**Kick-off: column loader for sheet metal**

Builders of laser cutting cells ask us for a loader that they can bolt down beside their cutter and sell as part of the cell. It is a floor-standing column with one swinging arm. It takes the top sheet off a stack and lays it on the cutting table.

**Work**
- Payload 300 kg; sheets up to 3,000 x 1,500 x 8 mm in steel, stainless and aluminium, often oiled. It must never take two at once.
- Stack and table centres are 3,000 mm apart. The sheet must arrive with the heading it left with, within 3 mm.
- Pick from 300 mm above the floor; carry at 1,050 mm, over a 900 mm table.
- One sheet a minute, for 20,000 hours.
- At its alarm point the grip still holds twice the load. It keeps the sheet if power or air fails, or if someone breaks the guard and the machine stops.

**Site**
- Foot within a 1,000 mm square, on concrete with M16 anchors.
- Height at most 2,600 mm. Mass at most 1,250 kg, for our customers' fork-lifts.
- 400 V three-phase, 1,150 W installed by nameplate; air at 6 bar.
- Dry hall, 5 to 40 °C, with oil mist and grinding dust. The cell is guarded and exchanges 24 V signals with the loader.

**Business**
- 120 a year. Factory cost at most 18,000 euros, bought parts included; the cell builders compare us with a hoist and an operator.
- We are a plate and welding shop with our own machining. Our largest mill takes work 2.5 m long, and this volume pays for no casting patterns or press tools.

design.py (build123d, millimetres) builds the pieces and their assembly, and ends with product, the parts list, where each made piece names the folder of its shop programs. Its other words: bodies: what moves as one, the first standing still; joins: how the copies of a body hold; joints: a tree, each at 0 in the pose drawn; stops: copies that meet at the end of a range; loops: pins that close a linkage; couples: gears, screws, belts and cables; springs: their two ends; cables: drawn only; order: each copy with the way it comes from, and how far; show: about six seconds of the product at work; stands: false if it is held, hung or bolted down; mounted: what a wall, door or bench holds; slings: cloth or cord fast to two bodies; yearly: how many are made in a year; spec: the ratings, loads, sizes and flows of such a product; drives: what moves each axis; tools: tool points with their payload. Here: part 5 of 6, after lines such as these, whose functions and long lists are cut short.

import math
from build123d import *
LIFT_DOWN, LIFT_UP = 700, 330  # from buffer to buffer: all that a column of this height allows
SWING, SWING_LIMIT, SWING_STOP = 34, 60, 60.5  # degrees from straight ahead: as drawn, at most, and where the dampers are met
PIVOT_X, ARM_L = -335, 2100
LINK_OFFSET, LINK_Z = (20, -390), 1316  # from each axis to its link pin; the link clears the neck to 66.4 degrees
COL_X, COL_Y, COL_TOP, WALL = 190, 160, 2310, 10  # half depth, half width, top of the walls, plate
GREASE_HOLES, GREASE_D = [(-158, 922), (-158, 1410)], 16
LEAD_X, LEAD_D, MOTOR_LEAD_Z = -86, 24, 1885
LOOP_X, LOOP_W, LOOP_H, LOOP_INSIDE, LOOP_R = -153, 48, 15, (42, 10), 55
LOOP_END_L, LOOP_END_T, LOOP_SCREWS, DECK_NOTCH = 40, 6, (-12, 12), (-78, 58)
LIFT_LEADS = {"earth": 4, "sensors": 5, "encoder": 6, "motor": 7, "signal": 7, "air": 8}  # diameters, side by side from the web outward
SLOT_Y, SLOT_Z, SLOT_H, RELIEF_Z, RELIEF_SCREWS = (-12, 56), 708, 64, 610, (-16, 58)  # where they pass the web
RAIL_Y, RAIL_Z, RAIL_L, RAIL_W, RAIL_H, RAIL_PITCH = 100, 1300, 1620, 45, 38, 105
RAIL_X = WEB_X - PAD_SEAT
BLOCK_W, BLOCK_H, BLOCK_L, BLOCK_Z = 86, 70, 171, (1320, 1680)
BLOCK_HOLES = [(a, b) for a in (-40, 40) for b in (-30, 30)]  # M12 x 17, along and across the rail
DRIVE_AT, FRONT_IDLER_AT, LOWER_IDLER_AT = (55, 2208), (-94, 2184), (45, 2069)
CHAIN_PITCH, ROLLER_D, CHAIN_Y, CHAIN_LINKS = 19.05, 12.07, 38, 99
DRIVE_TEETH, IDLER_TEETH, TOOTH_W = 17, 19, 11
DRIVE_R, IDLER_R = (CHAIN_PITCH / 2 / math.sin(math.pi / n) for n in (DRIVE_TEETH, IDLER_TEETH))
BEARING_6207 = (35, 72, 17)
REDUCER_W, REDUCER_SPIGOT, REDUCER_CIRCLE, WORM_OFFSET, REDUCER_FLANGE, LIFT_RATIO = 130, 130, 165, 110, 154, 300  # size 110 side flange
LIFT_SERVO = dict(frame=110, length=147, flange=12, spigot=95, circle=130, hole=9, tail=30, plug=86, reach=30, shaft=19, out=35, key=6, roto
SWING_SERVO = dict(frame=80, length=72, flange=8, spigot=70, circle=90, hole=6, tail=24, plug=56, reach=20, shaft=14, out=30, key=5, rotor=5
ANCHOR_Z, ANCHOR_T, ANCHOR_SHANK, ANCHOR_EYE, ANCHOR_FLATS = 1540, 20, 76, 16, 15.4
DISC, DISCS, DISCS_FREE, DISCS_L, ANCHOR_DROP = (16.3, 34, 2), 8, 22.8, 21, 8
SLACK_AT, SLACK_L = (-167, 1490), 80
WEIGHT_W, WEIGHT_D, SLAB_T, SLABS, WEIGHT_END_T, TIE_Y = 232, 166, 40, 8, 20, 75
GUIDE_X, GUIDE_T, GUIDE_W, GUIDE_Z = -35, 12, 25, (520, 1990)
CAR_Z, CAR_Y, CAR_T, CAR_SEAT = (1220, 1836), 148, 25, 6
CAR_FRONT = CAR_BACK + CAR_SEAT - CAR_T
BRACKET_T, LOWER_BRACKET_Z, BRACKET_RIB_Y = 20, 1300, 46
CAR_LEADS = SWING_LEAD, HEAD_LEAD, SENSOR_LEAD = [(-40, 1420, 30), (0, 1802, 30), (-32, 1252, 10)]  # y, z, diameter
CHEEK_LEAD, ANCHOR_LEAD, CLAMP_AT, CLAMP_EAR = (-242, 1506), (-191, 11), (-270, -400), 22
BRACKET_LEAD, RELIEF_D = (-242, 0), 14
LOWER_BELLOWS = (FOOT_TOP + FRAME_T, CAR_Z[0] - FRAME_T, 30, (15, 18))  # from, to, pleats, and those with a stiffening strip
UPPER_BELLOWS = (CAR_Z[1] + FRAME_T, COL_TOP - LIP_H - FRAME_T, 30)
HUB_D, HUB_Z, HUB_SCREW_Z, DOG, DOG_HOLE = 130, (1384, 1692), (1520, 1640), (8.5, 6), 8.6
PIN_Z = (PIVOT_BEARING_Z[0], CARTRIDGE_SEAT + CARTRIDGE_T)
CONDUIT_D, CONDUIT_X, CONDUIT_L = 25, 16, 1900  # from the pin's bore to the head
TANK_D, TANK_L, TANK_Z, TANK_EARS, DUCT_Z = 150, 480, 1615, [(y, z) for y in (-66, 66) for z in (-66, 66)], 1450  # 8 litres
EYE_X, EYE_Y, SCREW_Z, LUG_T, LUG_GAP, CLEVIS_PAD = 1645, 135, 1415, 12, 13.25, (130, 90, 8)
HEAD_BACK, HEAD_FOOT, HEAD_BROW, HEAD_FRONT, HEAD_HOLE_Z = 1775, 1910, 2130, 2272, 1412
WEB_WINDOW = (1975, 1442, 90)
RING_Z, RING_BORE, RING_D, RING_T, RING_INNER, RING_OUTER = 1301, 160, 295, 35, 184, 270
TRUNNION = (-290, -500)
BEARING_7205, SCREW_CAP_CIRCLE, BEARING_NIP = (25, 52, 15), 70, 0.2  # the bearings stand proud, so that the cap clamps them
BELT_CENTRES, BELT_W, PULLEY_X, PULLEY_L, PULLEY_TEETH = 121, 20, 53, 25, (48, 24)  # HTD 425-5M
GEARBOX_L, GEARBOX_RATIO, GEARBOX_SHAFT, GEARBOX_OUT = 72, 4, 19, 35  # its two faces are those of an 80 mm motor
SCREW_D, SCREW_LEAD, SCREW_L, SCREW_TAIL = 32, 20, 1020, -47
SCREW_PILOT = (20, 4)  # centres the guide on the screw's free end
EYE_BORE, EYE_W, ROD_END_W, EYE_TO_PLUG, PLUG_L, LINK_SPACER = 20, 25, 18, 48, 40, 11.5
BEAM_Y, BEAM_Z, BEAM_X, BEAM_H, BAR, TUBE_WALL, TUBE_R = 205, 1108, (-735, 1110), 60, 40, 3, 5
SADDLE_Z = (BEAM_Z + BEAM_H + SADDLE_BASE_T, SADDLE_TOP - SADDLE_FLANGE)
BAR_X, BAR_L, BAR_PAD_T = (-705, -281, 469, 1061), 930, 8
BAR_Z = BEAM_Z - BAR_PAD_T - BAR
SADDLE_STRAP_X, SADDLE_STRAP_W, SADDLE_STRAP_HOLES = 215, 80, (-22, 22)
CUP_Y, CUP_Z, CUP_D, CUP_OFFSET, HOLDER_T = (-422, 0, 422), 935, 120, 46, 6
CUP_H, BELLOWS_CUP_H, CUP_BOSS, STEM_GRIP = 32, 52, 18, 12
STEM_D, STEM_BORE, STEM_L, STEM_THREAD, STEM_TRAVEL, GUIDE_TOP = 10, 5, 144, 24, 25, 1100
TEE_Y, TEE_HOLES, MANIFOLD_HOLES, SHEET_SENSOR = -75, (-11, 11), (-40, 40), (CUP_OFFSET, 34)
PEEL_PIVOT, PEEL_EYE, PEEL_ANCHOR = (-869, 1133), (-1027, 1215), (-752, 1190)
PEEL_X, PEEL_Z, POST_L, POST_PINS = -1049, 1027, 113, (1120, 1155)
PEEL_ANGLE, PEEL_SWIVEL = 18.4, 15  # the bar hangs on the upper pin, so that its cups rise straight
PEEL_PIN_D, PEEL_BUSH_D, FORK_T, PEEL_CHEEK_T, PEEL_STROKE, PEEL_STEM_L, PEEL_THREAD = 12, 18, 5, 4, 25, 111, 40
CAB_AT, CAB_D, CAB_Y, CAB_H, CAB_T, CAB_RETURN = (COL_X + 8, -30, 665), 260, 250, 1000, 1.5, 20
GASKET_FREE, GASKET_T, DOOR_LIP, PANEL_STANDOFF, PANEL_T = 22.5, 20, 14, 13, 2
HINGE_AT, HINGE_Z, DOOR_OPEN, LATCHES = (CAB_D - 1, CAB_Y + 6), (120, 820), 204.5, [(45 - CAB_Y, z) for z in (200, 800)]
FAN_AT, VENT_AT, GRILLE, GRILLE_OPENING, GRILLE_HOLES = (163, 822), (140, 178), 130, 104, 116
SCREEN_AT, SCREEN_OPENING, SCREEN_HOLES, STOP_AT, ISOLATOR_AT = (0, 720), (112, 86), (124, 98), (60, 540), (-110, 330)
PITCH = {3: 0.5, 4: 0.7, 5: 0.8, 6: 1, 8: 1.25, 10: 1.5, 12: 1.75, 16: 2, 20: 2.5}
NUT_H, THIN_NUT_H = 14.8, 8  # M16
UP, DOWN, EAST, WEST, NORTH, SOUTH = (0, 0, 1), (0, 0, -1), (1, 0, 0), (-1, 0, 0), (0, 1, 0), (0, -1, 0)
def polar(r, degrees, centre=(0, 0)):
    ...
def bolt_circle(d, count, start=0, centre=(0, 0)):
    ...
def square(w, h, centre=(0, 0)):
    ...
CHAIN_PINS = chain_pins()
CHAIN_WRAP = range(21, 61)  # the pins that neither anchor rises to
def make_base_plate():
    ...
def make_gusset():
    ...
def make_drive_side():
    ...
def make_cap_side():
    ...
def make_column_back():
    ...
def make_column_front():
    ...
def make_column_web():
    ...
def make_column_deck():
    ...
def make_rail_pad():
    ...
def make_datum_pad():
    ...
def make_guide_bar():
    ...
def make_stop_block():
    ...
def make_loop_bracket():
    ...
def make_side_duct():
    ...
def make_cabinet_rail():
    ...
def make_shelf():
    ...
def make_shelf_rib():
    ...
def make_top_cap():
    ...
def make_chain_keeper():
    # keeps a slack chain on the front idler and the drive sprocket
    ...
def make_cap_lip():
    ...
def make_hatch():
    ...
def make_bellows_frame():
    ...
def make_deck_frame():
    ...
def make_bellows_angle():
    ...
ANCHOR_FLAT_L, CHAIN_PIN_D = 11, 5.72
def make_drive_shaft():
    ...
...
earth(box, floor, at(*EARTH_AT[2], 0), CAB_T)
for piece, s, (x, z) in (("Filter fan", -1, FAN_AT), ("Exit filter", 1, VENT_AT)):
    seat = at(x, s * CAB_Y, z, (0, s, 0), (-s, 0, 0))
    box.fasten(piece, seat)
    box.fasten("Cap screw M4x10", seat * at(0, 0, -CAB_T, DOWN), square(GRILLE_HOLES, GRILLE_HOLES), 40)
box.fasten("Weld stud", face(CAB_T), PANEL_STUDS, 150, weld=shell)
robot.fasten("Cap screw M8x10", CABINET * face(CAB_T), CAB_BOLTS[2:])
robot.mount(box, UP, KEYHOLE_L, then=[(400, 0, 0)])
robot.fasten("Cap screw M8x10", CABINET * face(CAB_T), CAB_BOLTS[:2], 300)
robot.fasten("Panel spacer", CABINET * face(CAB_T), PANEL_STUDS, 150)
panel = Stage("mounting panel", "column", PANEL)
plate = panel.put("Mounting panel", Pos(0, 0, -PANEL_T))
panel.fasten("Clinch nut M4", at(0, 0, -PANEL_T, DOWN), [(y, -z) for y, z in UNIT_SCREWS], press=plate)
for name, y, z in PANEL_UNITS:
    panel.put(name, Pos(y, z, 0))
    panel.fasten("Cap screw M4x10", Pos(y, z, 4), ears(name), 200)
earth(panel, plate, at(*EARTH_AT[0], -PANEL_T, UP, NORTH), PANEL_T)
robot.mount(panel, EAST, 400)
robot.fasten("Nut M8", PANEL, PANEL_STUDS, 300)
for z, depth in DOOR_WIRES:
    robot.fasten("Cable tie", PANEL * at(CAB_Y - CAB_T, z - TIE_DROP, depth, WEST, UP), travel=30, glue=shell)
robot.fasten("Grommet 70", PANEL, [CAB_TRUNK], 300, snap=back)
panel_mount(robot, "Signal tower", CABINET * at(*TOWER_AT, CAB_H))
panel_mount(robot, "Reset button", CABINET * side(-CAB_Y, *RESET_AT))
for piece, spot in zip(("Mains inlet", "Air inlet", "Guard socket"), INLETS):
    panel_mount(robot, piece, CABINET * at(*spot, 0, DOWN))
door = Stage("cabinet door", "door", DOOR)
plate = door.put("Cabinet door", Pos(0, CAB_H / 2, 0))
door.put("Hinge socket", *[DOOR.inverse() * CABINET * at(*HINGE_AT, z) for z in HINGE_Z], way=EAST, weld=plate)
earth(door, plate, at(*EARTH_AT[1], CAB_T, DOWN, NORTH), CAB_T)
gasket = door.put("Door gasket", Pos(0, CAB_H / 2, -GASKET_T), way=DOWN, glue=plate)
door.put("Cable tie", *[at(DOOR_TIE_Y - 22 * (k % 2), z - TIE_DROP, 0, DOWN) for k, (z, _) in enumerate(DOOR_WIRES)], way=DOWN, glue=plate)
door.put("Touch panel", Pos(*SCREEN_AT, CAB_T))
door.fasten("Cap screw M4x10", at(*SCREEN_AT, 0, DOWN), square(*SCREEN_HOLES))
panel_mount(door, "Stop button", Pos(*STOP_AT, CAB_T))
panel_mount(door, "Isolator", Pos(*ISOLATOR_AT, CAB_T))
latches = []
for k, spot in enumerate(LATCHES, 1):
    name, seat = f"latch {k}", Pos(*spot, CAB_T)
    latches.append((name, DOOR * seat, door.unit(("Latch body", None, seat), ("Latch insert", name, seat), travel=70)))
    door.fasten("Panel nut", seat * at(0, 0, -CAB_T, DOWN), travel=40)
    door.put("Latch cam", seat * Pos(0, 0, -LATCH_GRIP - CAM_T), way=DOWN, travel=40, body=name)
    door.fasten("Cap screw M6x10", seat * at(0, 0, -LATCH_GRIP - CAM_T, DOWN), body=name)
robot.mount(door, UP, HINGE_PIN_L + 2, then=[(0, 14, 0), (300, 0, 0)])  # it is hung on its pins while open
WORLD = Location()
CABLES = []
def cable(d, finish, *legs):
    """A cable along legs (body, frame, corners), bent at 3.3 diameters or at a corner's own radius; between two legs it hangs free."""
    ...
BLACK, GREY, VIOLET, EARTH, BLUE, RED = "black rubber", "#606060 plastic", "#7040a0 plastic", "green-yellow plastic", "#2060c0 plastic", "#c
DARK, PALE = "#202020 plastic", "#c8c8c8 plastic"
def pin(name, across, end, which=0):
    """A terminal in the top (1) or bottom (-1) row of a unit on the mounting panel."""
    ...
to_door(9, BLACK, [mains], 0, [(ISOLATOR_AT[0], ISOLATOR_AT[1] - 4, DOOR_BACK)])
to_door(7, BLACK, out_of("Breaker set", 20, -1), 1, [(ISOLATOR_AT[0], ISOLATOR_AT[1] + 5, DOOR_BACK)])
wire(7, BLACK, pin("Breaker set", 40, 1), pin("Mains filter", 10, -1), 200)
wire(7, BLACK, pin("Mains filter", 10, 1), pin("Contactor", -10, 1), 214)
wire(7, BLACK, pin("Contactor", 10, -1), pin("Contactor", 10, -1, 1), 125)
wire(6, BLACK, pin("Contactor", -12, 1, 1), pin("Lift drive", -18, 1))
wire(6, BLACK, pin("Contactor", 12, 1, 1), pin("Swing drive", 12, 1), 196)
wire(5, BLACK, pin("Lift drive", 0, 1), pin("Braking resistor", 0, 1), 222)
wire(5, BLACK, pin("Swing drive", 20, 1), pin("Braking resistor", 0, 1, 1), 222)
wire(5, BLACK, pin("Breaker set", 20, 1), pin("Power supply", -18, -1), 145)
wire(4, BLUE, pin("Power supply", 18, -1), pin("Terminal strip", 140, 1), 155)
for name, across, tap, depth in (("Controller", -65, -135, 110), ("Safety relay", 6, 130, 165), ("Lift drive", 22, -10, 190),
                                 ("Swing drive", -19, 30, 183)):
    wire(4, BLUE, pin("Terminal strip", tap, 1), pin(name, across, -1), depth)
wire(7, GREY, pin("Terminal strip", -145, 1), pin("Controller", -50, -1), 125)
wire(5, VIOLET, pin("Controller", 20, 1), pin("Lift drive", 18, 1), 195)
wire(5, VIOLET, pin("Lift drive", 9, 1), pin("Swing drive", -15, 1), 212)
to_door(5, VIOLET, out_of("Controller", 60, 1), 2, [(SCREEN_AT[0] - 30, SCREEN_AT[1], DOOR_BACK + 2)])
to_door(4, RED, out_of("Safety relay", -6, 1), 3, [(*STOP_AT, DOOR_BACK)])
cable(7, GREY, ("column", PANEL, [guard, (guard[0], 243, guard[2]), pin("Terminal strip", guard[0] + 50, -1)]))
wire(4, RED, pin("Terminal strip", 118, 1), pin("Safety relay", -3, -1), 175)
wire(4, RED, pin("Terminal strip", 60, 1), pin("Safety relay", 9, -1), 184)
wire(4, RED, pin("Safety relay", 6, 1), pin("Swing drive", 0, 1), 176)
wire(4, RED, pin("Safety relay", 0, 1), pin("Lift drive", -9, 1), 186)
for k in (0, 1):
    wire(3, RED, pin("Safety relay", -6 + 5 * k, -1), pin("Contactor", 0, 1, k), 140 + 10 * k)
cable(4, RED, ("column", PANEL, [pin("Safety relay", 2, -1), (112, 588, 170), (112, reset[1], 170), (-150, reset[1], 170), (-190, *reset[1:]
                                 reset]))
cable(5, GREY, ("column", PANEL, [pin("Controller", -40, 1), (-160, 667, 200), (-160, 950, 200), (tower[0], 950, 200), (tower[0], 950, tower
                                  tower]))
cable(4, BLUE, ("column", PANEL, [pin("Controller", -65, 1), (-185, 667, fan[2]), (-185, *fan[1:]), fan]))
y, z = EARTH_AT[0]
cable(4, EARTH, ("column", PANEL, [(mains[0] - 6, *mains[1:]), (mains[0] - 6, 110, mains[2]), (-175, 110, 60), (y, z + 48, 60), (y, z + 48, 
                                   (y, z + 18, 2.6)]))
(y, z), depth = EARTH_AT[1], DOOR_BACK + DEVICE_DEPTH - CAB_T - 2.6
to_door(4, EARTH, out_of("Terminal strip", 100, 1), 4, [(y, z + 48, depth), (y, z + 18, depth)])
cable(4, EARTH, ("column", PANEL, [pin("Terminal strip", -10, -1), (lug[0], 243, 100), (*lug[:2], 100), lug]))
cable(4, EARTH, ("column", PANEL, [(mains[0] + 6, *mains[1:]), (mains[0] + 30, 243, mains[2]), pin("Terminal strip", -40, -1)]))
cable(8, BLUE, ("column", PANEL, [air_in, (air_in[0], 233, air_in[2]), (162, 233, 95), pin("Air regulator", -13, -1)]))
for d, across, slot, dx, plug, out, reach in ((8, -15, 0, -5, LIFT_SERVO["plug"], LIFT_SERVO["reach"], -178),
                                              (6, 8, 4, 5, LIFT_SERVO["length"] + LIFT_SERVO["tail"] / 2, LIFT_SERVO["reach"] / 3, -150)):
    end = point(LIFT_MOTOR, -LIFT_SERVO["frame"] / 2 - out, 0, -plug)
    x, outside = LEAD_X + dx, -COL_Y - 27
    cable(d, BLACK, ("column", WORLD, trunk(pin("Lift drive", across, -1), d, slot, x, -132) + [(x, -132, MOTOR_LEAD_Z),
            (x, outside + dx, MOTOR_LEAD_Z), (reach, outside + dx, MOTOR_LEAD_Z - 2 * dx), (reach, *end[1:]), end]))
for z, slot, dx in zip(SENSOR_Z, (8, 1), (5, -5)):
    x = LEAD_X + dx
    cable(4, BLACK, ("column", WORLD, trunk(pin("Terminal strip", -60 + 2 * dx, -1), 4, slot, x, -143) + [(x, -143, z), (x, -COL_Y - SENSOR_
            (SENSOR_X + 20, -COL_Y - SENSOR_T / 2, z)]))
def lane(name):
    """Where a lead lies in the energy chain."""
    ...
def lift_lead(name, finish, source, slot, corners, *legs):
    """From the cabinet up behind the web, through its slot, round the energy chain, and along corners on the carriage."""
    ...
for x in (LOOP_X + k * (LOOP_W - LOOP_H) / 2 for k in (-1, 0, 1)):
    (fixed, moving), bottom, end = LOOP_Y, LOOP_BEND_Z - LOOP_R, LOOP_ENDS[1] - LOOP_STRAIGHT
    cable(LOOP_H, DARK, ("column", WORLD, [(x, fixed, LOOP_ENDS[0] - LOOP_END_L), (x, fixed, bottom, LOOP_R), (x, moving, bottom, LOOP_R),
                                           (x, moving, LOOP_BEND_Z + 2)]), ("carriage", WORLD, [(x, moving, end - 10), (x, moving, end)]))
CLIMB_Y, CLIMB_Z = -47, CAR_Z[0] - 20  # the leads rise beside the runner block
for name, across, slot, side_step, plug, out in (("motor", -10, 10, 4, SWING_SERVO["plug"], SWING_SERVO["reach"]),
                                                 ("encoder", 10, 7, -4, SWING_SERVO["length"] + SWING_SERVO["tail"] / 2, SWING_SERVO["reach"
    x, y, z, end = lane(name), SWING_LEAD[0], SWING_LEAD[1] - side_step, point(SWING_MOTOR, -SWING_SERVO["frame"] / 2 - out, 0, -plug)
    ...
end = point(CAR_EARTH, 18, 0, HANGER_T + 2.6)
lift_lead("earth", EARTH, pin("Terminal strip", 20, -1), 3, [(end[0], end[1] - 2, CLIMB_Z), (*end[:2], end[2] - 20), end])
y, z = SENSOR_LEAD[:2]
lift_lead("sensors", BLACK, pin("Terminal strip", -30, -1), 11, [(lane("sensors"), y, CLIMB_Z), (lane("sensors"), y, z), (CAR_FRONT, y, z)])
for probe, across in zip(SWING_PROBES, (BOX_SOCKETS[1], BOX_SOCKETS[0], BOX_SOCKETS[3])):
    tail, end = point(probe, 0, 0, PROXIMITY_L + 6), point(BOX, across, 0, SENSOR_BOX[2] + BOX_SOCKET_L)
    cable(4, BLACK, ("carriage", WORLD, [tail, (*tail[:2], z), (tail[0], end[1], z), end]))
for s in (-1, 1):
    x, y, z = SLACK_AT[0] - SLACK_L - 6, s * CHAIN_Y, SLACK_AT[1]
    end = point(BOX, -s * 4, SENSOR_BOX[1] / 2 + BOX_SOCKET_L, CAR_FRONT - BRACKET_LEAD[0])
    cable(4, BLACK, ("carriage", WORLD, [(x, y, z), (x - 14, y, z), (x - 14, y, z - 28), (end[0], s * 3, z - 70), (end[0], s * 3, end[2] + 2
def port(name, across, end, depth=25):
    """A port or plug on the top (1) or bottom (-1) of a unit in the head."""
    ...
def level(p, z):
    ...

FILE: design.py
# air and signals to the head: through the chain anchor to the coupler, and from there down the hollow pivot pin and through the conduit
for name, finish, source, slot, s, z, end in (("air", BLUE, pin("Air regulator", 13, -1), 9, 1, 1250, port("Valve block", -10, -1, 36)),
                                              ("signal", GREY, pin("Terminal strip", 0, -1), 6, -1, 1280, port("Valve block", -24, -1))):
    x, y = ANCHOR_LEAD[0], s * LEAD_PAIR
    lift_lead(name, finish, source, slot, [(lane(name), CLIMB_Y, CLIMB_Z), (lane(name), CLIMB_Y, z), (x, CLIMB_Y + 5, z + 50),
                                           (x, s * ANCHOR_LEAD[1], z + 120), (x, s * ANCHOR_LEAD[1], 1700), (x, y, HEAD_LEAD[1]),
                                           (CAR_FRONT, y, HEAD_LEAD[1])])
    cable(LIFT_LEADS[name], finish, ("carriage", WORLD, [(CAR_FRONT - COUPLER_T, y, HEAD_LEAD[1]), (PIVOT_X, y, HEAD_LEAD[1]), (PIVOT_X, y, PIN_Z[1] - 10)]),
          ("arm", ARM, [(0, -y, DUCT_Z + 40), (0, -y, DUCT_Z), (end[0], -y, DUCT_Z), level(end, DUCT_Z), end]))


def over(d, finish, a, b, z):
    cable(d, finish, ("arm", ARM, [a, level(a, z), level(b, z), b]))


TANK_PORT = HEAD_FOOT + TANK_FRONT + 15
over(8, BLUE, port("Valve block", 20, 1), port("Ejector", -15, 1), 1720)
over(4, GREY, port("Valve block", -24, 1), port("Vacuum valve", -20, 1), 1750)
over(4, GREY, port("Valve block", -12, 1), port("Vacuum switch", 0, 1), 1742)
for d, finish, a, b, depth, z in ((6, BLUE, -10, 10, 46, 1722), (6, BLUE, 10, -10, 46, 1736), (4, RED, 0, 0, 8, 1745)):
    over(d, finish, port("Valve block", b, 1, depth), port("Dump valve", a, 1, depth), z)
for end, y, x in ((port("Ejector", 15, 1), 25, 2075), (port("Vacuum valve", 15, 1), -25, 2020)):
    cable(10, RED, ("arm", ARM, [end, level(end, 1768), (x, y, 1768), (x, y, TANK_Z), (TANK_PORT, y, TANK_Z)]))
end = port("Vacuum switch", 0, -1)
cable(4, RED, ("arm", ARM, [end, level(end, 1570), (port("Vacuum valve", 30, 0)[0], end[1], 1570)]))


def wrist_leg(start, z, x, y):
    """From the bottom of a unit through the web's window and down the wrist's bore at x, y."""
    return "arm", ARM, [start, level(start, z), (start[0], math.copysign(45, start[1]), z), (ARM_L + x, y, z), (ARM_L + x, y, FLOOR_TOP)]


# vacuum: valve, manifold, a tee on each bar, and from cup to cup
MANIFOLD_Z, BESIDE_BEAM, HOSE_ARCH = SADDLE_Z[0] + 22, BAR / 2 + 9 - BEAM_Y, 17
cable(10, RED, wrist_leg(port("Vacuum valve", 0, -1), WEB_WINDOW[1], 0, 0), ("frame", FRAME, [(0, 0, MANIFOLD_Z + 50), (0, 0, MANIFOLD_Z + 12)]))
for x, y, z in ((BAR_X[0], 0, 1150), (BAR_X[1], -20, None), (BAR_X[2], 0, None), (BAR_X[3], -20, 1150), (PEEL_X, 20, 1140)):
    s = math.copysign(1, x)
    out = [(15 * s, y, MANIFOLD_Z), ((SADDLE_STRAP_X + 15) * s, y, MANIFOLD_Z)]
    along = [(340 * s, y - 60, MANIFOLD_Z), (400 * s, BESIDE_BEAM, z)] if z else []
    if x == PEEL_X:
        cable(8, BLACK, ("frame", FRAME, out + along + [(BEAM_X[0], BESIDE_BEAM, z)]),
              ("peel bar", FRAME, [(x + 120, -130, z), (x, TEE_Y, z), (x, TEE_Y, PEEL_Z + BAR + 26)]))
    else:
        cable(8, BLACK, ("frame", FRAME, out + along + ([(x - 70 * s, BESIDE_BEAM, z)] if z else []) + [(x, TEE_Y, (z or MANIFOLD_Z - 30) + 10),
                (x, TEE_Y, BAR_Z + BAR + 26)]))
for row, x in enumerate((*BAR_X, PEEL_X)):
    peels = x == PEEL_X
    fixed, place, top = ("peel bar" if peels else "frame"), FRAME * Pos(x, 0, 0), (PEEL_Z if peels else BAR_Z) + BAR
    vx, vz = (0, PEEL_VALVE_Z + VALVE_PORT) if peels else (CUP_OFFSET, GUIDE_TOP + 5 + VALVE_PORT)

    def valve(k, end, leaving=False):
        stub = [(vx, CUP_Y[k] + VALVE_ENDS[end] + (4 if end else -4), vz), (vx, CUP_Y[k] + VALVE_ENDS[end], vz)]
        return fixed if peels else f"stem {3 * row + k + 1}", place, stub[::-1] if leaving else stub

    beside = (BAR / 2 + 7, top - 8)
    cable(6, BLACK, (fixed, place, [(0, TEE_Y - 16, top + TEE_PORT), (0, TEE_Y - 35, top + TEE_PORT), (beside[0], TEE_Y - 55, top + 6),
                                    (beside[0], TEE_Y - 85, beside[1]), (beside[0], -310, beside[1])]), valve(0, 1))
    # the short hose to a sprung cup stands in an arch, which gives the stem its travel
    arch = [] if peels else [(fixed, place, [(10, TEE_Y / 2, vz + HOSE_ARCH - 4), (20, TEE_Y / 2 - 3, vz + HOSE_ARCH)])]
    cable(6, BLACK, (fixed, place, [(0, TEE_Y + 16, top + TEE_PORT), (0, TEE_Y + 18, top + TEE_PORT)]), *arch, valve(1, 0))
    cable(6, BLACK, valve(1, 1, True), (fixed, place, [(beside[0], 120, beside[1]), (beside[0], 320, beside[1])]), valve(2, 0))

# peel cylinders and sheet sensor
for k, s, seat, _ in cylinders:
    for j, z in enumerate(PEEL_PORTS):
        y, along_beam = s * (30 + 8 * j), s * (BEAM_Y - BAR / 2 - 7)
        cable(6, BLACK, wrist_leg(port("Valve block", 2 + 9 * j, -1, 33 + 9 * s), WEB_WINDOW[1] - 10 + 9 * s, -8 - 8 * j, 22 * s),
              ("frame", FRAME, [(0, y, RING_Z - 30), (0, y, MANIFOLD_Z + 28), (-270, y, MANIFOLD_Z + 28), (-380, along_beam, 1160 + 8 * j),
                                (-680, along_beam, 1160 + 8 * j)]),
              (f"peel cylinder {k}", seat, [(0, -45 * s, z - 50), (0, -45 * s, z), (0, -23 * s, z)]))
x, y, z = point(FRAME.inverse() * SHEET_PROBE, 0, 0, PROXIMITY_L + 6)
cable(4, BLACK, wrist_leg(port("Valve block", 24, -1), WEB_WINDOW[1] + 10, 20, 10),
      ("frame", FRAME, [(-22, 12, RING_Z - 30), (-22, 12, MANIFOLD_Z + 16), (x + 8, 46, MANIFOLD_Z + 16), (x + 8, 76, z + 20), (x, y, z + 20),
                        (x, y, z)]))

for y in (s * CHAIN_Y + row for s in (-1, 1) for row in (-8.7, 8.7)):
    pins = [Vector(x, y, z) for x, z in CHAIN_PINS]
    driven = min(CHAIN_WRAP, key=lambda k: math.dist(CHAIN_PINS[k], polar(DRIVE_R, 30, DRIVE_AT)))
    bodies = {1: "carriage", driven: "drive shaft", CHAIN_LINKS - 1: "counterweight"}
    CABLES.append({"d": CHAIN_PIN_D, "finish": "blackened steel", "through": [
        [bodies.get(k, "column"), point(WORLD, *pins[k]), direction(WORLD, (pins[k + 1] - pins[k - 1]).normalized())]
            for k in (1, *CHAIN_WRAP, CHAIN_LINKS - 1)]})


# ---------------------------------------------------------------- pieces

S235, S355, C45, CRMO, DC01 = "mild steel S235", "structural steel S355", "steel C45", "alloy steel 42CrMo4", "steel DC01"
COLUMN_PAINT, CARRIAGE_PAINT, ARM_PAINT, FRAME_PAINT, CABINET_PAINT = "#3a3a3c paint", "#4a4a4a paint", "#f03208 paint", "#5a5a5a paint", "#d0d0d8 paint"
ZINC, BLACKED = "zinc steel", "blackened steel"
MADE = [
    (S235, COLUMN_PAINT, ["Base plate", "Drive side", "Cap side", "Column back", "Column front", "Column deck", "Gusset", "Guide bar", "Stop block",
                          "Loop bracket", "Side duct", "Cabinet rail", "Shelf", "Shelf rib", "Top cap", "Cap lip", "Chain keeper", "Deck frame",
                          "Bellows frame", "Bellows angle", "Weight end", "Weight slab"]),
    (S355, COLUMN_PAINT, ["Column web", "Rail pad", "Datum pad"]),
    (S355, CARRIAGE_PAINT, ["Carriage plate", "Upper bracket", "Lower bracket"]),
    (S235, CARRIAGE_PAINT, ["Carriage cheek", "Bracket nose", "Bracket lid", "Bracket rib", "Chain anchor", "Loop hanger", "Window cover",
                            "Sensor flag", "Cheek rib", "Outrigger web", "Outrigger top", "Outrigger bottom"]),
    (S235, ARM_PAINT, ["Near web", "Far web", "Arm flange", "Arm end", "Arm diaphragm", "Arm bulkhead", "Head floor", "Nose plate", "Nose cheek",
                       "Arm hub", "Stop pad", "Clevis pad",
                       "Clevis lug", "Neck ring", "Saddle base", "Saddle web", "Saddle wall", "Saddle rib", "Saddle ring", "Wrist lever", "Lever rib",
                       "Motor plate", "Belt cover"]),
    (DC01, ARM_PAINT, ["Head shell", "Head side", "Head strip"]),
    (S235, FRAME_PAINT, ["Beam", "Crossbar", "Crossbar pad", "Peel bar", "Peel post", "Peel fork", "Beam stopper", "Peel cheek", "Saddle strap",
                         "Beam strap", "Cup strap", "Cup holder",
                         "Sensor holder", "Link tube", "Push tube", "Nut sleeve", "Tube plug"]),
    (DC01, CABINET_PAINT, ["Cabinet shell", "Cabinet floor", "Cabinet roof", "Cabinet door"]),
    ("galvanised steel DX51D", ZINC, ["Mounting panel"]),
    (S235, ZINC, ["Hatch", "Panel spacer", "Inner spacer", "Outer spacer", "Shaft washer"]),
    (C45, ZINC, ["Drive cap", "Idler cap", "Lower housing", "Trunnion pin", "Eye pin", "Clevis pin", "Eye spacer", "Lever pin", "Fork pin"]),
    (C45, BLACKED, ["Drive sprocket", "Idler sprocket", "Idler axle", "Upper housing", "Seal ring", "Pulley spacer", "Screw housing", "Screw cap"]),
    (CRMO, BLACKED, ["Drive shaft", "Pivot pin", "Anchor bolt"]),
    ("aluminium 6061-T6", "#303030 paint", ["Belt housing"]),
    ("phosphor bronze", "phosphor bronze", ["Trunnion bush", "Peel bush", "Guide shoe", "Screw guide"]),
    ("brass C360", "nickel", ["Stem guide"]),
    ("acetal (POM)", "white plastic", ["Eye washer"]),
    (CRMO, "nickel", ["Cup stem", "Peel stem"]),
    ("spring steel", ZINC, ["Stem spring"])]
PIECES = {name: {"folder": name.lower().replace(" ", "_"), "material": material, "finish": finish} for material, finish, names in MADE
          for name in names}

STANDARDS = {"Cap screw": "ISO4762", "Button screw": "ISO7380", "Set screw": "ISO4026", "Nut": "ISO4032", "Lock nut": "ISO7040",
             "Thin nut": "ISO4035", "Washer": "ISO7089", "Dowel": "ISO2338", "Clinch nut": "CLINCH"}

PIECES |= {name: {"bought": standard + name[len(kind):]} for kind, standard in STANDARDS.items()
           for name in PLACES if name.rpartition(" ")[0] == kind and name not in PIECES}
PIECES |= {"Tie rod": {"bought": f"ROD M16x{TIE_L}"}, "Earth stud": {"bought": "STUD M5x12"}, "E-clip": {"bought": f"DIN6799 {E_CLIP[0]}"}}


def threads(d, start, end, points=((0, 0),), axis="z", pitch=None, male=False):
    def place(t, a, b):
        return [round(v, 3) for v in {"x": (t, a, b), "y": (a, t, b), "z": (a, b, t)}[axis]]
    return [{"male": male, "d": d, "pitch": pitch or PITCH[d], "from": place(start, *p), "to": place(end, *p)} for p in points]


def bought(name, material, finish, **grams):
    """A bought part, or the parts of one bought unit, with their masses."""
    for piece, mass in grams.items():
        PIECES[piece.replace("_", " ")] = {"bought": name, "material": material, "finish": finish, "grams": mass}


STEEL, LIGHT, PLASTIC = "steel", "aluminium", "ABS"
bought(f"profile rail size 45 x {RAIL_L}", STEEL, STEEL, Rail=16900)
bought("runner block size 45, long, M12, with seals", STEEL, STEEL, Runner_block=3600)
bought("buffer 30 x 20, M8, polyurethane 90 Shore A, 12 kN at 4 mm", "TPU", BLACK, Buffer=30)
bought("impact damper 40 x 116 x 56, polyurethane 95 Shore A on a steel back, 400 J at 13 mm", "TPU", BLACK, Damper=520)
bought(f"{DISCS} disc springs 34 x 16.3 x 2 in series, {DISCS_FREE} free, 5.8 kN", "spring steel", BLACKED, Disc_springs=88)
bought(f"energy chain 10 x 42, radius {LOOP_R}, 1,080 long, with a tapped end link", "PA6", DARK, Energy_chain=115)  # all of it weighs 350 g
bought("end link for energy chain 10 x 42, tapped, with strain relief comb", "PA6", DARK, End_link=25)
bought(f"roller chain 12B-1, {CHAIN_LINKS - 2} links", STEEL, BLACKED, Lift_chain=860)  # the whole chain weighs 2,130 g
bought("connecting link for roller chain 12B-1", STEEL, BLACKED, Connecting_link=18)
bought("pleated way cover, 30 pleats, 70 to 1,150 long", "fabric", "black fabric", Lower_bellows=400)
bought("pleated way cover, 30 pleats, 100 to 1,150 long", "fabric", "black fabric", Upper_bellows=400)
bought("ball bearing 6207-2RS", STEEL, STEEL, Hoist_bearing_inner=115, Hoist_bearing_outer=175)
bought("angular contact ball bearing 7205 B-2RS, for paired mounting", STEEL, STEEL, Screw_bearing_inner=55, Screw_bearing_outer=80)
bought("spherical roller bearing 22216", STEEL, STEEL, Pivot_bearing_inner=1350, Pivot_bearing_outer=750)
bought("crossed roller bearing RU228G, 160 x 295 x 35, sealed", STEEL, STEEL, Wrist_ring_inner=4900, Wrist_ring_outer=6500)
bought("radial lip seal 110 x 140 x 12", "rubber NBR", BLACK, Lip_seal=75)
bought("circlip DIN 472 72 x 2.5", "spring steel", BLACKED, Circlip=18)
for size, mass in (("14x9x56", 52), ("12x8x100", 73), ("8x7x20", 8)):
    bought(f"parallel key DIN 6885 A {size}", STEEL, STEEL, **{f"Key_{size}": mass})
bought(f"helical worm gearbox size 110, {LIFT_RATIO}:1, hollow shaft 40", "cast iron", "#454548 paint", Reducer_case=27000, Reducer_output=7000,
       Reducer_input=2000)
bought("AC servo motor 110 frame 400 V 600 W 2 Nm, 24 V brake, 17-bit absolute encoder", STEEL, "#5c5c5c paint", Lift_motor=4900, Lift_rotor=1200)
bought("flat AC servo motor 80 frame 400 V 400 W 1.3 Nm, 6,000 rpm at most, 24 V brake, 17-bit absolute encoder", STEEL, "#5c5c5c paint",
       Swing_motor=1800, Swing_rotor=600)
bought(f"planetary gearbox size 80, {GEARBOX_RATIO}:1, 40 Nm, input 14, output 19", STEEL, "#252525 paint", Gearbox_case=1500, Gearbox_output=350,
       Gearbox_input=200)
bought(f"ball screw {SCREW_D} x {SCREW_LEAD} with flange nut and wipers, ends machined", STEEL, STEEL, Ball_screw=6300, Ball_nut=850)
bought("self-locking shaft nut M24 x 1.5", STEEL, BLACKED, Shaft_lock_nut=58)
bought("timing pulley HTD 48-5M-20, bore 25", LIGHT, LIGHT, Screw_pulley=250)
bought("timing pulley HTD 24-5M-20, bore 19", STEEL, STEEL, Motor_pulley=125)
bought("timing belt HTD 425-5M-20", "rubber CR", BLACK, Timing_belt=30)
bought("rod end 20, male M20 x 1.5, with spherical plain bearing", STEEL, ZINC, Rod_end=280, Rod_end_ball=95)
bought("inductive limit sensor 24 V, PNP, normally open, 8 mm", PLASTIC, "#707070 plastic", Limit_sensor=120)
bought("inductive sensor M12 24 V, PNP, 4 mm", "brass", "nickel", Proximity_sensor=35)
bought(f"inductive sensor M12 x {SLACK_L} 24 V, PNP, normally closed, 4 mm", "brass", "nickel", Slack_sensor=42)
bought("sensor distributor box 24 V, six M8 sockets", "PA6", DARK, Sensor_box=70)
bought("bulkhead coupler, push-in 8 for air and a keyed 12-pole plug 24 V", "PA6", DARK, Head_coupler=45)
bought(f"rigid conduit {CONDUIT_D} x {CONDUIT_L}", "PVC", PALE, Conduit=350)
bought(f"set screw with dog point ISO 4028 M12 x {DOG_SCREW_L}", STEEL, BLACKED, Dog_screw=20)
bought(f"weld stud ISO 13918 PT M8 x {WELD_STUD_L}", STEEL, STEEL, Weld_stud=9)
bought("photoelectric sensor M12 24 V, PNP, background suppression, set to 15 mm", "brass", "nickel", Sheet_sensor=35)
bought("grease nipple DIN 71412 A M6", STEEL, ZINC, Grease_nipple=2.5)
bought(f"suction cup {CUP_D}, flat, on its plate", "rubber NBR", BLACK, Flat_cup=170)
bought(f"suction cup {CUP_D}, flat, on its plate", LIGHT, LIGHT, Flat_cup_plate=65)
bought("suction cup 110, bellows, on its plate", "rubber NBR", BLACK, Bellows_cup=140)
bought("suction cup 110, bellows, on its plate", LIGHT, LIGHT, Bellows_cup_plate=65)
bought("shut-off valve for a suction cup, with push-in tee 6", "brass", "#252525 paint", Cup_valve=50)
bought("push-in plug 6", PLASTIC, DARK, Port_plug=0.8)
bought("push-in tee 8-6-6 with foot", PLASTIC, DARK, Hose_tee=9)
bought("vacuum manifold, 1 inlet, 5 outlets", LIGHT, LIGHT, Manifold=170)
bought(f"pneumatic cylinder 40 x {PEEL_STROKE}, double acting, with eyes", LIGHT, "#8a8a8a paint", Peel_cylinder=650)
bought(f"pneumatic cylinder 40 x {PEEL_STROKE}, double acting, with eyes", STEEL, STEEL, Peel_rod=400)
bought("vacuum reservoir 8 l", LIGHT, LIGHT, Reservoir=2800)
bought("multi-stage ejector -85 kPa with silencer and check valve", LIGHT, LIGHT, Ejector=650)
bought("valve terminal 24 V, 3 valves in two pressure zones, 2 outputs, 4 inputs", LIGHT, LIGHT, Valve_block=700)
bought("safety dump valve 3/2 24 V, exhausts without power, with soft start", LIGHT, LIGHT, Dump_valve=380)
bought("vacuum valve 3/2 24 V, open without power, with filter", LIGHT, LIGHT, Vacuum_valve=750)
bought("vacuum switch 24 V, two set points", PLASTIC, DARK, Vacuum_switch=60)
bought("ribbed tube insert 60 x 40", "LDPE", DARK, Beam_insert=12)
bought("ribbed tube insert 40 x 40", "LDPE", DARK, Bar_insert=8)
bought("servo drive 400 V 750 W, brake output, braking chopper, quick stop, safe torque off", PLASTIC, DARK, Lift_drive=1600)
bought("servo drive 400 V 400 W, brake output, braking chopper, quick stop, safe torque off", PLASTIC, DARK, Swing_drive=1200)
bought("braking resistor 100 ohm 200 W with thermal switch", LIGHT, LIGHT, Braking_resistor=330)
bought("mains filter 400 V 10 A", STEEL, ZINC, Mains_filter=900)
bought("PLC 24 V, 16 inputs, 16 outputs, motion bus", PLASTIC, PALE, Controller=600)
bought("power supply 400 V to 24 V 5 A", LIGHT, LIGHT, Power_supply=650)
bought("safety relay 24 V, two channels, instant and delayed contacts", PLASTIC, "#e0c020 plastic", Safety_relay=220)
bought("circuit breakers 400 V, C10 and C2, three poles each", PLASTIC, PALE, Breaker_set=700)
bought("contactor 400 V 9 A, coil 24 V", PLASTIC, PALE, Contactor=380)
bought("terminal strip on rail, with earth terminals", PLASTIC, PALE, Terminal_strip=600)
bought("air filter regulator 0.6 MPa, with lockable exhausting shut-off valve", LIGHT, LIGHT, Air_regulator=450)
bought("filter fan 24 V 5 W", PLASTIC, DARK, Filter_fan=260)
bought("exit filter", PLASTIC, PALE, Exit_filter=130)
bought("signal tower 24 V, three lights", "PC", "#d8d8d8 plastic", Signal_tower=280)
bought("touch panel 4.3 inch 24 V", PLASTIC, DARK, Touch_panel=300)
bought("emergency stop button 22 mm, two contacts", PLASTIC, RED, Stop_button=50)
bought("reset push button 22 mm", PLASTIC, DARK, Reset_button=25)
bought("main switch 400 V 16 A, lockable", PLASTIC, RED, Isolator=90)
bought("mains inlet 400 V 16 A, five poles", "brass", "nickel", Mains_inlet=70)
bought("signal socket 24 V, 12 poles, for guard and cutter", "brass", "nickel", Guard_socket=60)
bought("bulkhead air coupling 8", "brass", "nickel", Air_inlet=60)
bought("lock nut M22 x 1.5", "PA6", DARK, Panel_nut=2)
for d, mass in ((24, 1.3), (30, 2.8), (70, 12)):
    bought(f"snap-in grommet {d}", "PA6", DARK, **{f"Grommet_{d}": mass})
bought("cable clamp for two cables", "PA6", DARK, Cable_clamp=4)
bought("cable tie on a self-adhesive mount", "PA6", DARK, Cable_tie=1.5)
bought("earth lug M5, serrated", "copper", "tin", Earth_lug=2.5)
bought("snap-in strain relief bush 14", "PA6", DARK, Relief_bush=1)
bought(f"snap-in blanking plug {GREASE_D}", "PA6", DARK, Blanking_plug=1.2)
bought("snap-in edge liner", "PA6", DARK, Slot_liner=6)
bought("split strain relief clamp for six cables, with threaded inserts", "PA6", DARK, Relief_block=28)
bought(f"hollow bulb door seal, self-adhesive, {GASKET_FREE} high, 50 N/m at 2.5 mm", "rubber EPDM", BLACK, Door_gasket=230)
bought("weld-on lift-off hinge 60", STEEL, CABINET_PAINT, Hinge_pin=45, Hinge_socket=28)
bought("quarter-turn latch 22, double-bit key, with stops and friction spring", "zinc", "chrome", Latch_body=38, Latch_insert=25)
bought("cam 35 for a quarter-turn latch", STEEL, ZINC, Latch_cam=20)

THREADS = {
    "Anchor bolt": threads(16, -ANCHOR_EYE - ANCHOR_SHANK, -ANCHOR_EYE, male=True),
    "Weight end": threads(16, 0, WEIGHT_END_T, [(0, -CHAIN_Y), (0, CHAIN_Y)]),
    "Tube plug": threads(20, PLUG_L, PLUG_L - PLUG_THREAD, pitch=1.5),
    "Cup stem": threads(STEM_D, 0, STEM_THREAD, pitch=1, male=True) + threads(STEM_D, STEM_L, STEM_L - STEM_THREAD, pitch=1, male=True),
    "Peel stem": threads(STEM_D, 0, PEEL_THREAD, pitch=1, male=True) + threads(STEM_D, PEEL_STEM_L, PEEL_STEM_L - PEEL_THREAD, pitch=1, male=True),
    "Runner block": threads(12, BLOCK_H, BLOCK_H - 17, BLOCK_HOLES),
    "Buffer": threads(8, 0, -12, male=True),
    "Reducer case": threads(8, -REDUCER_FLANGE, 15 - REDUCER_FLANGE, bolt_circle(LIFT_SERVO["circle"], 4, 45, WORM), "y") + threads(10, 0, 18,
            bolt_circle(REDUCER_CIRCLE, 4, 45)),
    "Dog screw": threads(12, 0, DOG[1] + 2 - DOG_SCREW_L, male=True),
    "Weld stud": threads(8, 2, WELD_STUD_L, male=True),
    "Slack sensor": threads(12, 0, SLACK_L, pitch=1, male=True),
    **dict.fromkeys(("Energy chain", "End link"),
                    threads(5, LOOP_H / 2 + LOOP_END_T, LOOP_INSIDE[1] / 2, [(x, -LOOP_END_L / 2) for x in LOOP_SCREWS], "y")),
    "Ball screw": threads(24, SCREW_TAIL, 2 - BLOCK_X, pitch=1.5, male=True) + threads(8, SCREW_END + SCREW_PILOT[1] - 0.5, SCREW_END - 12),
    "Grease nipple": threads(6, 0, -6.5, male=True),
    "Relief block": threads(5, 0, RELIEF_T, [(y, 0) for y in RELIEF_SCREWS]),
    "Latch body": threads(22, 0, -18, pitch=1.5, male=True),
    "Latch insert": threads(6, 0.2 - LATCH_GRIP - CAM_T, 10 - LATCH_GRIP),
    "Shaft lock nut": threads(24, 0, 12, pitch=1.5),
    "Motor pulley": threads(4, -GEARBOX_SHAFT / 2, -PULLEY_R[1], [(0, PULLEY_L / 2)], "x"),
    "Rod end": threads(20, 28, ROD_END_L, axis="x", pitch=1.5, male=True),
    **dict.fromkeys(("Proximity sensor", "Sheet sensor"), threads(12, 0, PROXIMITY_L, pitch=1, male=True)),
    "Cup valve": threads(STEM_D, 0, STEM_GRIP, pitch=1),
    "Touch panel": threads(4, 0, 9, square(*SCREEN_HOLES)),
    "Panel nut": threads(22, 0, PANEL_NUT_H, pitch=1.5),
    **dict.fromkeys(("Flat cup plate", "Bellows cup plate"), threads(STEM_D, CUP_BOSS, CUP_BOSS - STEM_GRIP, pitch=1)),
    **dict.fromkeys(("Filter fan", "Exit filter"), threads(4, 0, 9, square(GRILLE_HOLES, GRILLE_HOLES))),
    **dict.fromkeys(("Signal tower", "Stop button", "Reset button", "Isolator", "Mains inlet", "Air inlet", "Guard socket"),
                    threads(22, 0, -12, pitch=1.5, male=True))}
for name, cut in THREADS.items():
    PIECES[name]["threads"] = cut


# ---------------------------------------------------------------- how it moves

def joint(name, kind, on, moves, place, axis, travel=None, **words):
    return {"name": name, "type": kind, "on": on, "moves": moves, "at": list(place), "axis": list(axis),
            **({"range": [round(v, 2) for v in travel]} if travel else {}), **words}


SWING_RANGE = (-SWING_LIMIT - SWING, SWING_LIMIT - SWING)
JOINTS = [
    joint("lift", "slide", "column", "carriage", (RAIL_X, 0, sum(BLOCK_Z) / 2), UP, (-LIFT_DOWN, LIFT_UP)),
    joint("counterweight", "slide", "column", "counterweight", (GUIDE_X, 0, WEIGHT_TOP), UP, (-LIFT_UP, LIFT_DOWN)),
    *[joint(name, "slide", "carriage", name, place, UP, (-ANCHOR_DROP, 0), holds_by="load") for name, place, _, _ in anchors],
    joint("drive shaft", "hinge", "column", "drive shaft", (DRIVE_AT[0], 0, DRIVE_AT[1]), NORTH),
    joint("lift rotor", "hinge", "column", "lift rotor", point(LIFT_MOTOR, 0, 0, 0), UP),
    *[joint(name, "hinge", "column", name, place, NORTH) for name, place, _, _ in idlers],
    joint("swing", "hinge", "carriage", "arm", (PIVOT_X, 0, sum(HUB_Z) / 2), DOWN, SWING_RANGE),
    joint("wrist", "hinge", "arm", "frame", (*WRIST[:2], RING_Z + RING_T / 2), UP),
    joint("link", "hinge", "carriage", "link", (*LINK_FOOT, LINK_Z), DOWN),
    joint("trunnion", "hinge", "carriage", "screw housing", (*TRUNNION, SCREW_Z), UP),
    joint("push tube", "slide", "screw housing", "push tube", point(DRIVE, NUT_X, 0, 0), direction(DRIVE, EAST),
          (drive_span(-SWING_LIMIT) - SPAN, drive_span(SWING_LIMIT) - SPAN)),
    joint("ball screw", "hinge", "screw housing", "ball screw", point(DRIVE, 0, 0, 0), direction(DRIVE, EAST)),
    joint("motor pulley", "hinge", "screw housing", "motor pulley", point(DRIVE * GEARBOX, 0, 0, 0), direction(DRIVE, EAST)),
    joint("swing rotor", "hinge", "screw housing", "swing rotor", point(DRIVE * SWING_MOTOR, 0, 0, 0), direction(DRIVE, EAST)),
    joint("peel", "hinge", "frame", "peel levers", point(FRAME, PEEL_PIVOT[0], 0, PEEL_PIVOT[1]), NORTH, (0, PEEL_ANGLE)),
    joint("peel swivel", "hinge", "peel levers", "peel bar", point(FRAME, PEEL_X, 0, POST_PINS[1]), NORTH, (-PEEL_SWIVEL, 0), holds_by="load"),
    joint("door", "hinge", "column", "door", point(CABINET, *HINGE_AT, CAB_H / 2), UP, (0, DOOR_OPEN), holds_by="hand", lifts_off=True,
          after={name: 90 for name, _, _ in latches}),
    *[joint(name, "hinge", "door", name, point(seat, 0, 0, 0), EAST, (0, 90), holds_by=pair) for name, seat, pair in latches],
    *[joint(f"peel cylinder {k}", "hinge", "frame", f"peel cylinder {k}", point(seat, 0, 0, 0), NORTH) for k, _, seat, _ in cylinders],
    *[joint(f"peel rod {k}", "slide", f"peel cylinder {k}", f"peel rod {k}", point(seat, 0, 0, PEEL_PORTS[1]), direction(seat, DOWN),
            (0, PEEL_STROKE)) for k, _, seat, _ in cylinders],
    *[joint(name, "slide", "frame", name, point(seat, 0, 0, BAR_Z), UP, (0, STEM_TRAVEL)) for name, seat, *_ in stems]]
LOOPS = [
    {"between": ["link", "frame"], "at": [*LINK_HEAD, LINK_Z], "axis": UP},
    {"between": ["push tube", "arm"], "at": EYE, "axis": UP},
    *[{"between": [f"peel rod {k}", "peel levers"], "at": point(seat, 0, 0, PEEL_SPAN), "axis": NORTH} for k, _, seat, _ in cylinders]]
COUPLES = [
    {"follows": "drive shaft", "drive": "lift", "ratio": 360 / DRIVE_TEETH / CHAIN_PITCH, "cable": True},
    {"follows": "counterweight", "drive": "lift", "ratio": -1, "cable": True},
    {"follows": "lift rotor", "drive": "drive shaft", "ratio": LIFT_RATIO, "between": ["Reducer input-1", "Reducer output-1"], "unit": True},
    *[{"follows": name, "drive": "drive shaft", "between": [wheel, drive_sprockets[k - 1]], "belt": chains[k - 1],
       "crossed": name.startswith("lower")} for name, _, wheel, k in idlers],
    {"follows": "ball screw", "drive": "push tube", "ratio": -360 / SCREW_LEAD, "between": ["Ball screw-1", "Ball nut-1"], "unit": True},
    {"follows": "motor pulley", "drive": "ball screw", "between": ["Motor pulley-1", "Screw pulley-1"], "belt": "Timing belt-1"},
    {"follows": "swing rotor", "drive": "motor pulley", "ratio": GEARBOX_RATIO, "between": ["Gearbox input-1", "Gearbox output-1"], "unit": True}]
STOPS = [
    {"joint": "lift", "at": -LIFT_DOWN, "between": chain_anchor + low_buffer},
    {"joint": "lift", "at": LIFT_UP, "between": chain_anchor + high_buffer},
    *[{"joint": name, "at": where, "between": [copy, *chain_anchor]} for name, _, bolt, discs in anchors
      for where, copy in ((-ANCHOR_DROP, bolt), (0, discs))],
    *[{"joint": "peel swivel", "at": where, "between": slot_pin + peel_cheeks[:1]} for where in (-PEEL_SWIVEL, 0)],
    {"joint": "door", "at": 0, "between": gasket + ["Cabinet shell-1"]},
    {"joint": "door", "at": DOOR_OPEN, "between": ["Cabinet door-1", hinge_pins[0]]},
    *[{"joint": name, "at": where, "between": [nut, guide]} for name, _, guide, seat_nut, stop_nut, _ in stems
      for where, nut in ((0, stop_nut), (STEM_TRAVEL, seat_nut))]]
PRESSED, RELAXED = ({name: travel for name, *_ in stems} for travel in (STEM_TRAVEL - 5, 0))


def copies(name, piece):
    return [place * piece for place in PLACES[name]]


if __name__ == "__main__":
    assembly = Compound(children=[
        *copies("Lower bellows", make_bellows(*LOWER_BELLOWS)),  # Lower bellows
        *copies("Upper bellows", make_bellows(*UPPER_BELLOWS)),  # Upper bellows
        *copies("Lift chain", make_chain()),  # Lift chain
        *copies("Energy chain", make_energy_chain()),  # Energy chain
        *copies("End link", make_end_link()),  # End link
        *copies("Base plate", make_base_plate()),  # Base plate
        *copies("Drive side", make_drive_side()),  # Drive side
        *copies("Guide bar", make_guide_bar()),  # Guide bar
        *copies("Cap side", make_cap_side()),  # Cap side
        *copies("Side duct", make_side_duct()),  # Side duct
        *copies("Column deck", make_column_deck()),  # Column deck
        *copies("Column web", make_column_web()),  # Column web
        *copies("Rail pad", make_rail_pad()),  # Rail pad
        *copies("Datum pad", make_datum_pad()),  # Datum pad
        *copies("Stop block", make_stop_block()),  # Stop block
        *copies("Loop bracket", make_loop_bracket()),  # Loop bracket
        *copies("Column back", make_column_back()),  # Column back
        *copies("Column front", make_column_front()),  # Column front
        *copies("Gusset", make_gusset()),  # Gusset
        *copies("Cabinet rail", make_cabinet_rail()),  # Cabinet rail
        *copies("Shelf", make_shelf()),  # Shelf
        *copies("Shelf rib", make_shelf_rib()),  # Shelf rib
        *copies("Deck frame", make_deck_frame()),  # Deck frame
        *copies("Rail", make_rail()),  # Rail
        *copies("Cap screw M12x35", make_cap_screw(12, 35)),  # Cap screw M12x35
        *copies("Grommet 24", make_grommet(LEAD_D, WALL)),  # Grommet 24
        *copies("Blanking plug", make_blanking_plug()),  # Blanking plug
        *copies("Slot liner", make_slot_liner()),  # Slot liner
        *copies("Relief block", make_relief_block()),  # Relief block
        *copies("Button screw M5x25", make_button_screw(5, 25)),  # Button screw M5x25
        *copies("Buffer", make_buffer()),  # Buffer
        *copies("Bellows frame", make_bellows_frame()),  # Bellows frame
        *copies("Button screw M5x10", make_button_screw(5, 10)),  # Button screw M5x10
        *copies("Runner block", make_runner_block()),  # Runner block
        *copies("Weight end", make_weight_end()),  # Weight end
        *copies("Weight slab", make_weight_slab()),  # Weight slab
        *copies("Tie rod", make_tie_rod()),  # Tie rod
        *copies("Lock nut M16", make_lock_nut()),  # Lock nut M16
        *copies("Guide shoe", make_guide_shoe()),  # Guide shoe
        *copies("Cap screw M6x16", make_cap_screw(6, 16)),  # Cap screw M6x16
        *copies("Anchor bolt", make_anchor_bolt()),  # Anchor bolt
        *copies("Connecting link", make_connecting_link()),  # Connecting link
        *copies("Thin nut M16", make_nut(16, THIN_NUT_H)),  # Thin nut M16
        *copies("Outer spacer", make_outer_spacer()),  # Outer spacer
        *copies("Idler sprocket", make_idler_sprocket()),  # Idler sprocket
        *copies("Hoist bearing inner", make_inner_ring(BEARING_6207)),  # Hoist bearing inner
        *copies("Hoist bearing outer", make_outer_ring(BEARING_6207)),  # Hoist bearing outer
        *copies("Circlip", make_circlip()),  # Circlip
        *copies("Inner spacer", make_inner_spacer()),  # Inner spacer
        *copies("Idler axle", make_idler_axle()),  # Idler axle
        *copies("Idler cap", make_idler_cap()),  # Idler cap
        *copies("Cap screw M6x20", make_cap_screw(6, 20)),  # Cap screw M6x20
        *copies("Drive shaft", make_drive_shaft()),  # Drive shaft
        *copies("Key 14x9x56", make_key(14, 9, 56)),  # Key 14x9x56
        *copies("Key 12x8x100", make_key(12, 8, 100)),  # Key 12x8x100
        *copies("Drive sprocket", make_drive_sprocket()),  # Drive sprocket
        *copies("Set screw M8x12", make_set_screw(8, 12)),  # Set screw M8x12
        *copies("Drive cap", make_drive_cap()),  # Drive cap
        *copies("Cap screw M8x20", make_cap_screw(8, 20)),  # Cap screw M8x20
        *copies("Button screw M8x10", make_button_screw(8, 10)),  # Button screw M8x10
        *copies("Reducer case", make_reducer_case()),  # Reducer case
        *copies("Reducer output", make_reducer_output()),  # Reducer output
        *copies("Reducer input", make_reducer_input()),  # Reducer input
        *copies("Cap screw M10x25", make_cap_screw(10, 25)),  # Cap screw M10x25
        *copies("Shaft washer", make_shaft_washer()),  # Shaft washer
        *copies("Cap screw M12x25", make_cap_screw(12, 25)),  # Cap screw M12x25
        *copies("Lift motor", make_servo_case(LIFT_SERVO)),  # Lift motor
        *copies("Lift rotor", make_servo_rotor(LIFT_SERVO)),  # Lift rotor
        *copies("Cap screw M8x25", make_cap_screw(8, 25)),  # Cap screw M8x25
        *copies("Carriage plate", make_carriage_plate()),  # Carriage plate
        *copies("Chain anchor", make_chain_anchor()),  # Chain anchor
        *copies("Loop hanger", make_loop_hanger()),  # Loop hanger
        *copies("Lower bracket", make_lower_bracket()),  # Lower bracket
        *copies("Bracket rib", make_bracket_rib()),  # Bracket rib
        *copies("Upper bracket", make_upper_bracket()),  # Upper bracket
        *copies("Carriage cheek", make_carriage_cheek()),  # Carriage cheek
        *copies("Bracket nose", make_bracket_nose()),  # Bracket nose
        *copies("Outrigger web", make_outrigger_web()),  # Outrigger web
        *copies("Outrigger bottom", make_outrigger_bottom()),  # Outrigger bottom
        *copies("Outrigger top", make_outrigger_top()),  # Outrigger top
        *copies("Sensor flag", make_sensor_flag()),  # Sensor flag
        *copies("Cheek rib", make_cheek_rib()),  # Cheek rib
        *copies("Disc springs", make_disc_springs()),  # Disc springs
        *copies("Nut M16", make_nut(16, NUT_H)),  # Nut M16
        *copies("Window cover", make_window_cover()),  # Window cover
        *copies("Slack sensor", make_proximity_sensor(SLACK_L)),  # Slack sensor
        *copies("Sensor box", make_sensor_box()),  # Sensor box
        *copies("Proximity sensor", make_proximity_sensor()),  # Proximity sensor
        *copies("Thin nut M12x1", make_nut(12, 6)),  # Thin nut M12x1
        *copies("Grommet 30", make_grommet(SWING_LEAD[2], CAR_T)),  # Grommet 30
        *copies("Relief bush", make_grommet(RELIEF_D, BRACKET_T)),  # Relief bush
        *copies("Cable clamp", make_cable_clamp()),  # Cable clamp
        *copies("Cap screw M12x20", make_cap_screw(12, 20)),  # Cap screw M12x20
        *copies("Damper", make_damper()),  # Damper
        *copies("Top cap", make_top_cap()),  # Top cap
        *copies("Cap lip", make_cap_lip()),  # Cap lip
        *copies("Chain keeper", make_chain_keeper()),  # Chain keeper
        *copies("Cap screw M5x20", make_cap_screw(5, 20)),  # Cap screw M5x20
        *copies("Bellows angle", make_bellows_angle()),  # Bellows angle
        *copies("Hatch", make_hatch()),  # Hatch
        *copies("Limit sensor", make_limit_sensor()),  # Limit sensor
        *copies("Far web", make_far_web()),  # Far web
        *copies("Arm flange", make_arm_flange()),  # Arm flange
        *copies("Arm end", make_arm_end()),  # Arm end
        *copies("Arm diaphragm", make_arm_diaphragm()),  # Arm diaphragm
        *copies("Arm bulkhead", make_arm_bulkhead()),  # Arm bulkhead
        *copies("Near web", make_near_web()),  # Near web
        *copies("Head floor", make_head_floor()),  # Head floor
        *copies("Nose plate", make_nose_plate()),  # Nose plate
        *copies("Nose cheek", make_nose_cheek()),  # Nose cheek
        *copies("Arm hub", make_arm_hub()),  # Arm hub
        *copies("Stop pad", make_stop_pad()),  # Stop pad
        *copies("Clevis pad", make_clevis_pad()),  # Clevis pad
        *copies("Clevis lug", make_clevis_lug()),  # Clevis lug
        *copies("Lower housing", make_lower_housing()),  # Lower housing
        *copies("Grease nipple", make_grease_nipple()),  # Grease nipple
        *copies("Pivot bearing outer", make_pivot_outer()),  # Pivot bearing outer
        *copies("Pivot bearing inner", make_pivot_inner()),  # Pivot bearing inner
        *copies("Lip seal", make_lip_seal()),  # Lip seal
        *copies("Seal ring", make_seal_ring()),  # Seal ring
        *copies("Cap screw M10x30", make_cap_screw(10, 30)),  # Cap screw M10x30
        *copies("Cap screw M10x35", make_cap_screw(10, 35)),  # Cap screw M10x35
        *copies("Pivot pin", make_pivot_pin()),  # Pivot pin
        *copies("Dog screw", make_dog_screw()),  # Dog screw
        *copies("Conduit", make_conduit()),  # Conduit
        *copies("Dowel 10x30", make_dowel(10, 30)),  # Dowel 10x30
        *copies("Upper housing", make_upper_housing()),  # Upper housing
        *copies("Head coupler", make_head_coupler()),  # Head coupler
        *copies("Bracket lid", make_bracket_lid()),  # Bracket lid
        *copies("Screw housing", make_screw_housing()),  # Screw housing
        *copies("Trunnion bush", make_trunnion_bush()),  # Trunnion bush
        *copies("Dowel 6x16", make_dowel(6, 16)),  # Dowel 6x16
        *copies("Screw bearing inner", make_inner_ring(BEARING_7205)),  # Screw bearing inner
        *copies("Screw bearing outer", make_outer_ring(BEARING_7205)),  # Screw bearing outer
        *copies("Belt housing", make_belt_housing()),  # Belt housing
        *copies("Ball screw", make_ball_screw()),  # Ball screw
        *copies("Ball nut", make_ball_nut()),  # Ball nut
        *copies("Screw guide", make_screw_guide()),  # Screw guide
        *copies("Key 8x7x20", make_key(8, 7, 20)),  # Key 8x7x20
        *copies("Screw pulley", make_screw_pulley()),  # Screw pulley
        *copies("Timing belt", make_belt()),  # Timing belt
        *copies("Pulley spacer", make_pulley_spacer()),  # Pulley spacer
        *copies("Shaft lock nut", make_shaft_lock_nut()),  # Shaft lock nut
        *copies("Screw cap", make_screw_cap()),  # Screw cap
        *copies("Belt cover", make_belt_cover()),  # Belt cover
        *copies("Motor plate", make_motor_plate()),  # Motor plate
        *copies("Gearbox case", make_gearbox_case()),  # Gearbox case
        *copies("Gearbox output", make_gearbox_output()),  # Gearbox output
        *copies("Gearbox input", make_gearbox_input()),  # Gearbox input

        *copies("Swing motor", make_servo_case(SWING_SERVO)),  # Swing motor
        *copies("Swing rotor", make_servo_rotor(SWING_SERVO)),  # Swing rotor
        *copies("Motor pulley", make_motor_pulley()),  # Motor pulley
        *copies("Set screw M4x6", make_set_screw(4, 6)),  # Set screw M4x6
        *copies("Cap screw M5x90", make_cap_screw(5, 90)),  # Cap screw M5x90
        *copies("Cap screw M5x16", make_cap_screw(5, 16)),  # Cap screw M5x16
        *copies("Push tube", make_push_tube()),  # Push tube
        *copies("Nut sleeve", make_nut_sleeve()),  # Nut sleeve
        *copies("Tube plug", make_tube_plug()),  # Tube plug
        *copies("Rod end", make_rod_end()),  # Rod end
        *copies("Rod end ball", make_rod_end_ball()),  # Rod end ball
        *copies("Thin nut M20x1.5", make_nut(20, 10)),  # Thin nut M20x1.5
        *copies("Eye washer", make_eye_washer()),  # Eye washer
        *copies("Trunnion pin", make_trunnion_pin()),  # Trunnion pin
        *copies("Clevis pin", make_clevis_pin()),  # Clevis pin
        *copies("Washer M16", make_washer()),  # Washer M16
        *copies("Saddle base", make_saddle_base()),  # Saddle base
        *copies("Saddle web", make_saddle_web()),  # Saddle web
        *copies("Saddle wall", make_saddle_wall()),  # Saddle wall
        *copies("Saddle rib", make_saddle_rib()),  # Saddle rib
        *copies("Saddle ring", make_saddle_ring()),  # Saddle ring
        *copies("Wrist lever", make_wrist_lever()),  # Wrist lever
        *copies("Lever rib", make_lever_rib()),  # Lever rib
        *copies("Manifold", make_manifold()),  # Manifold
        *copies("Wrist ring inner", make_wrist_inner()),  # Wrist ring inner
        *copies("Wrist ring outer", make_wrist_outer()),  # Wrist ring outer
        *copies("Neck ring", make_neck_ring()),  # Neck ring
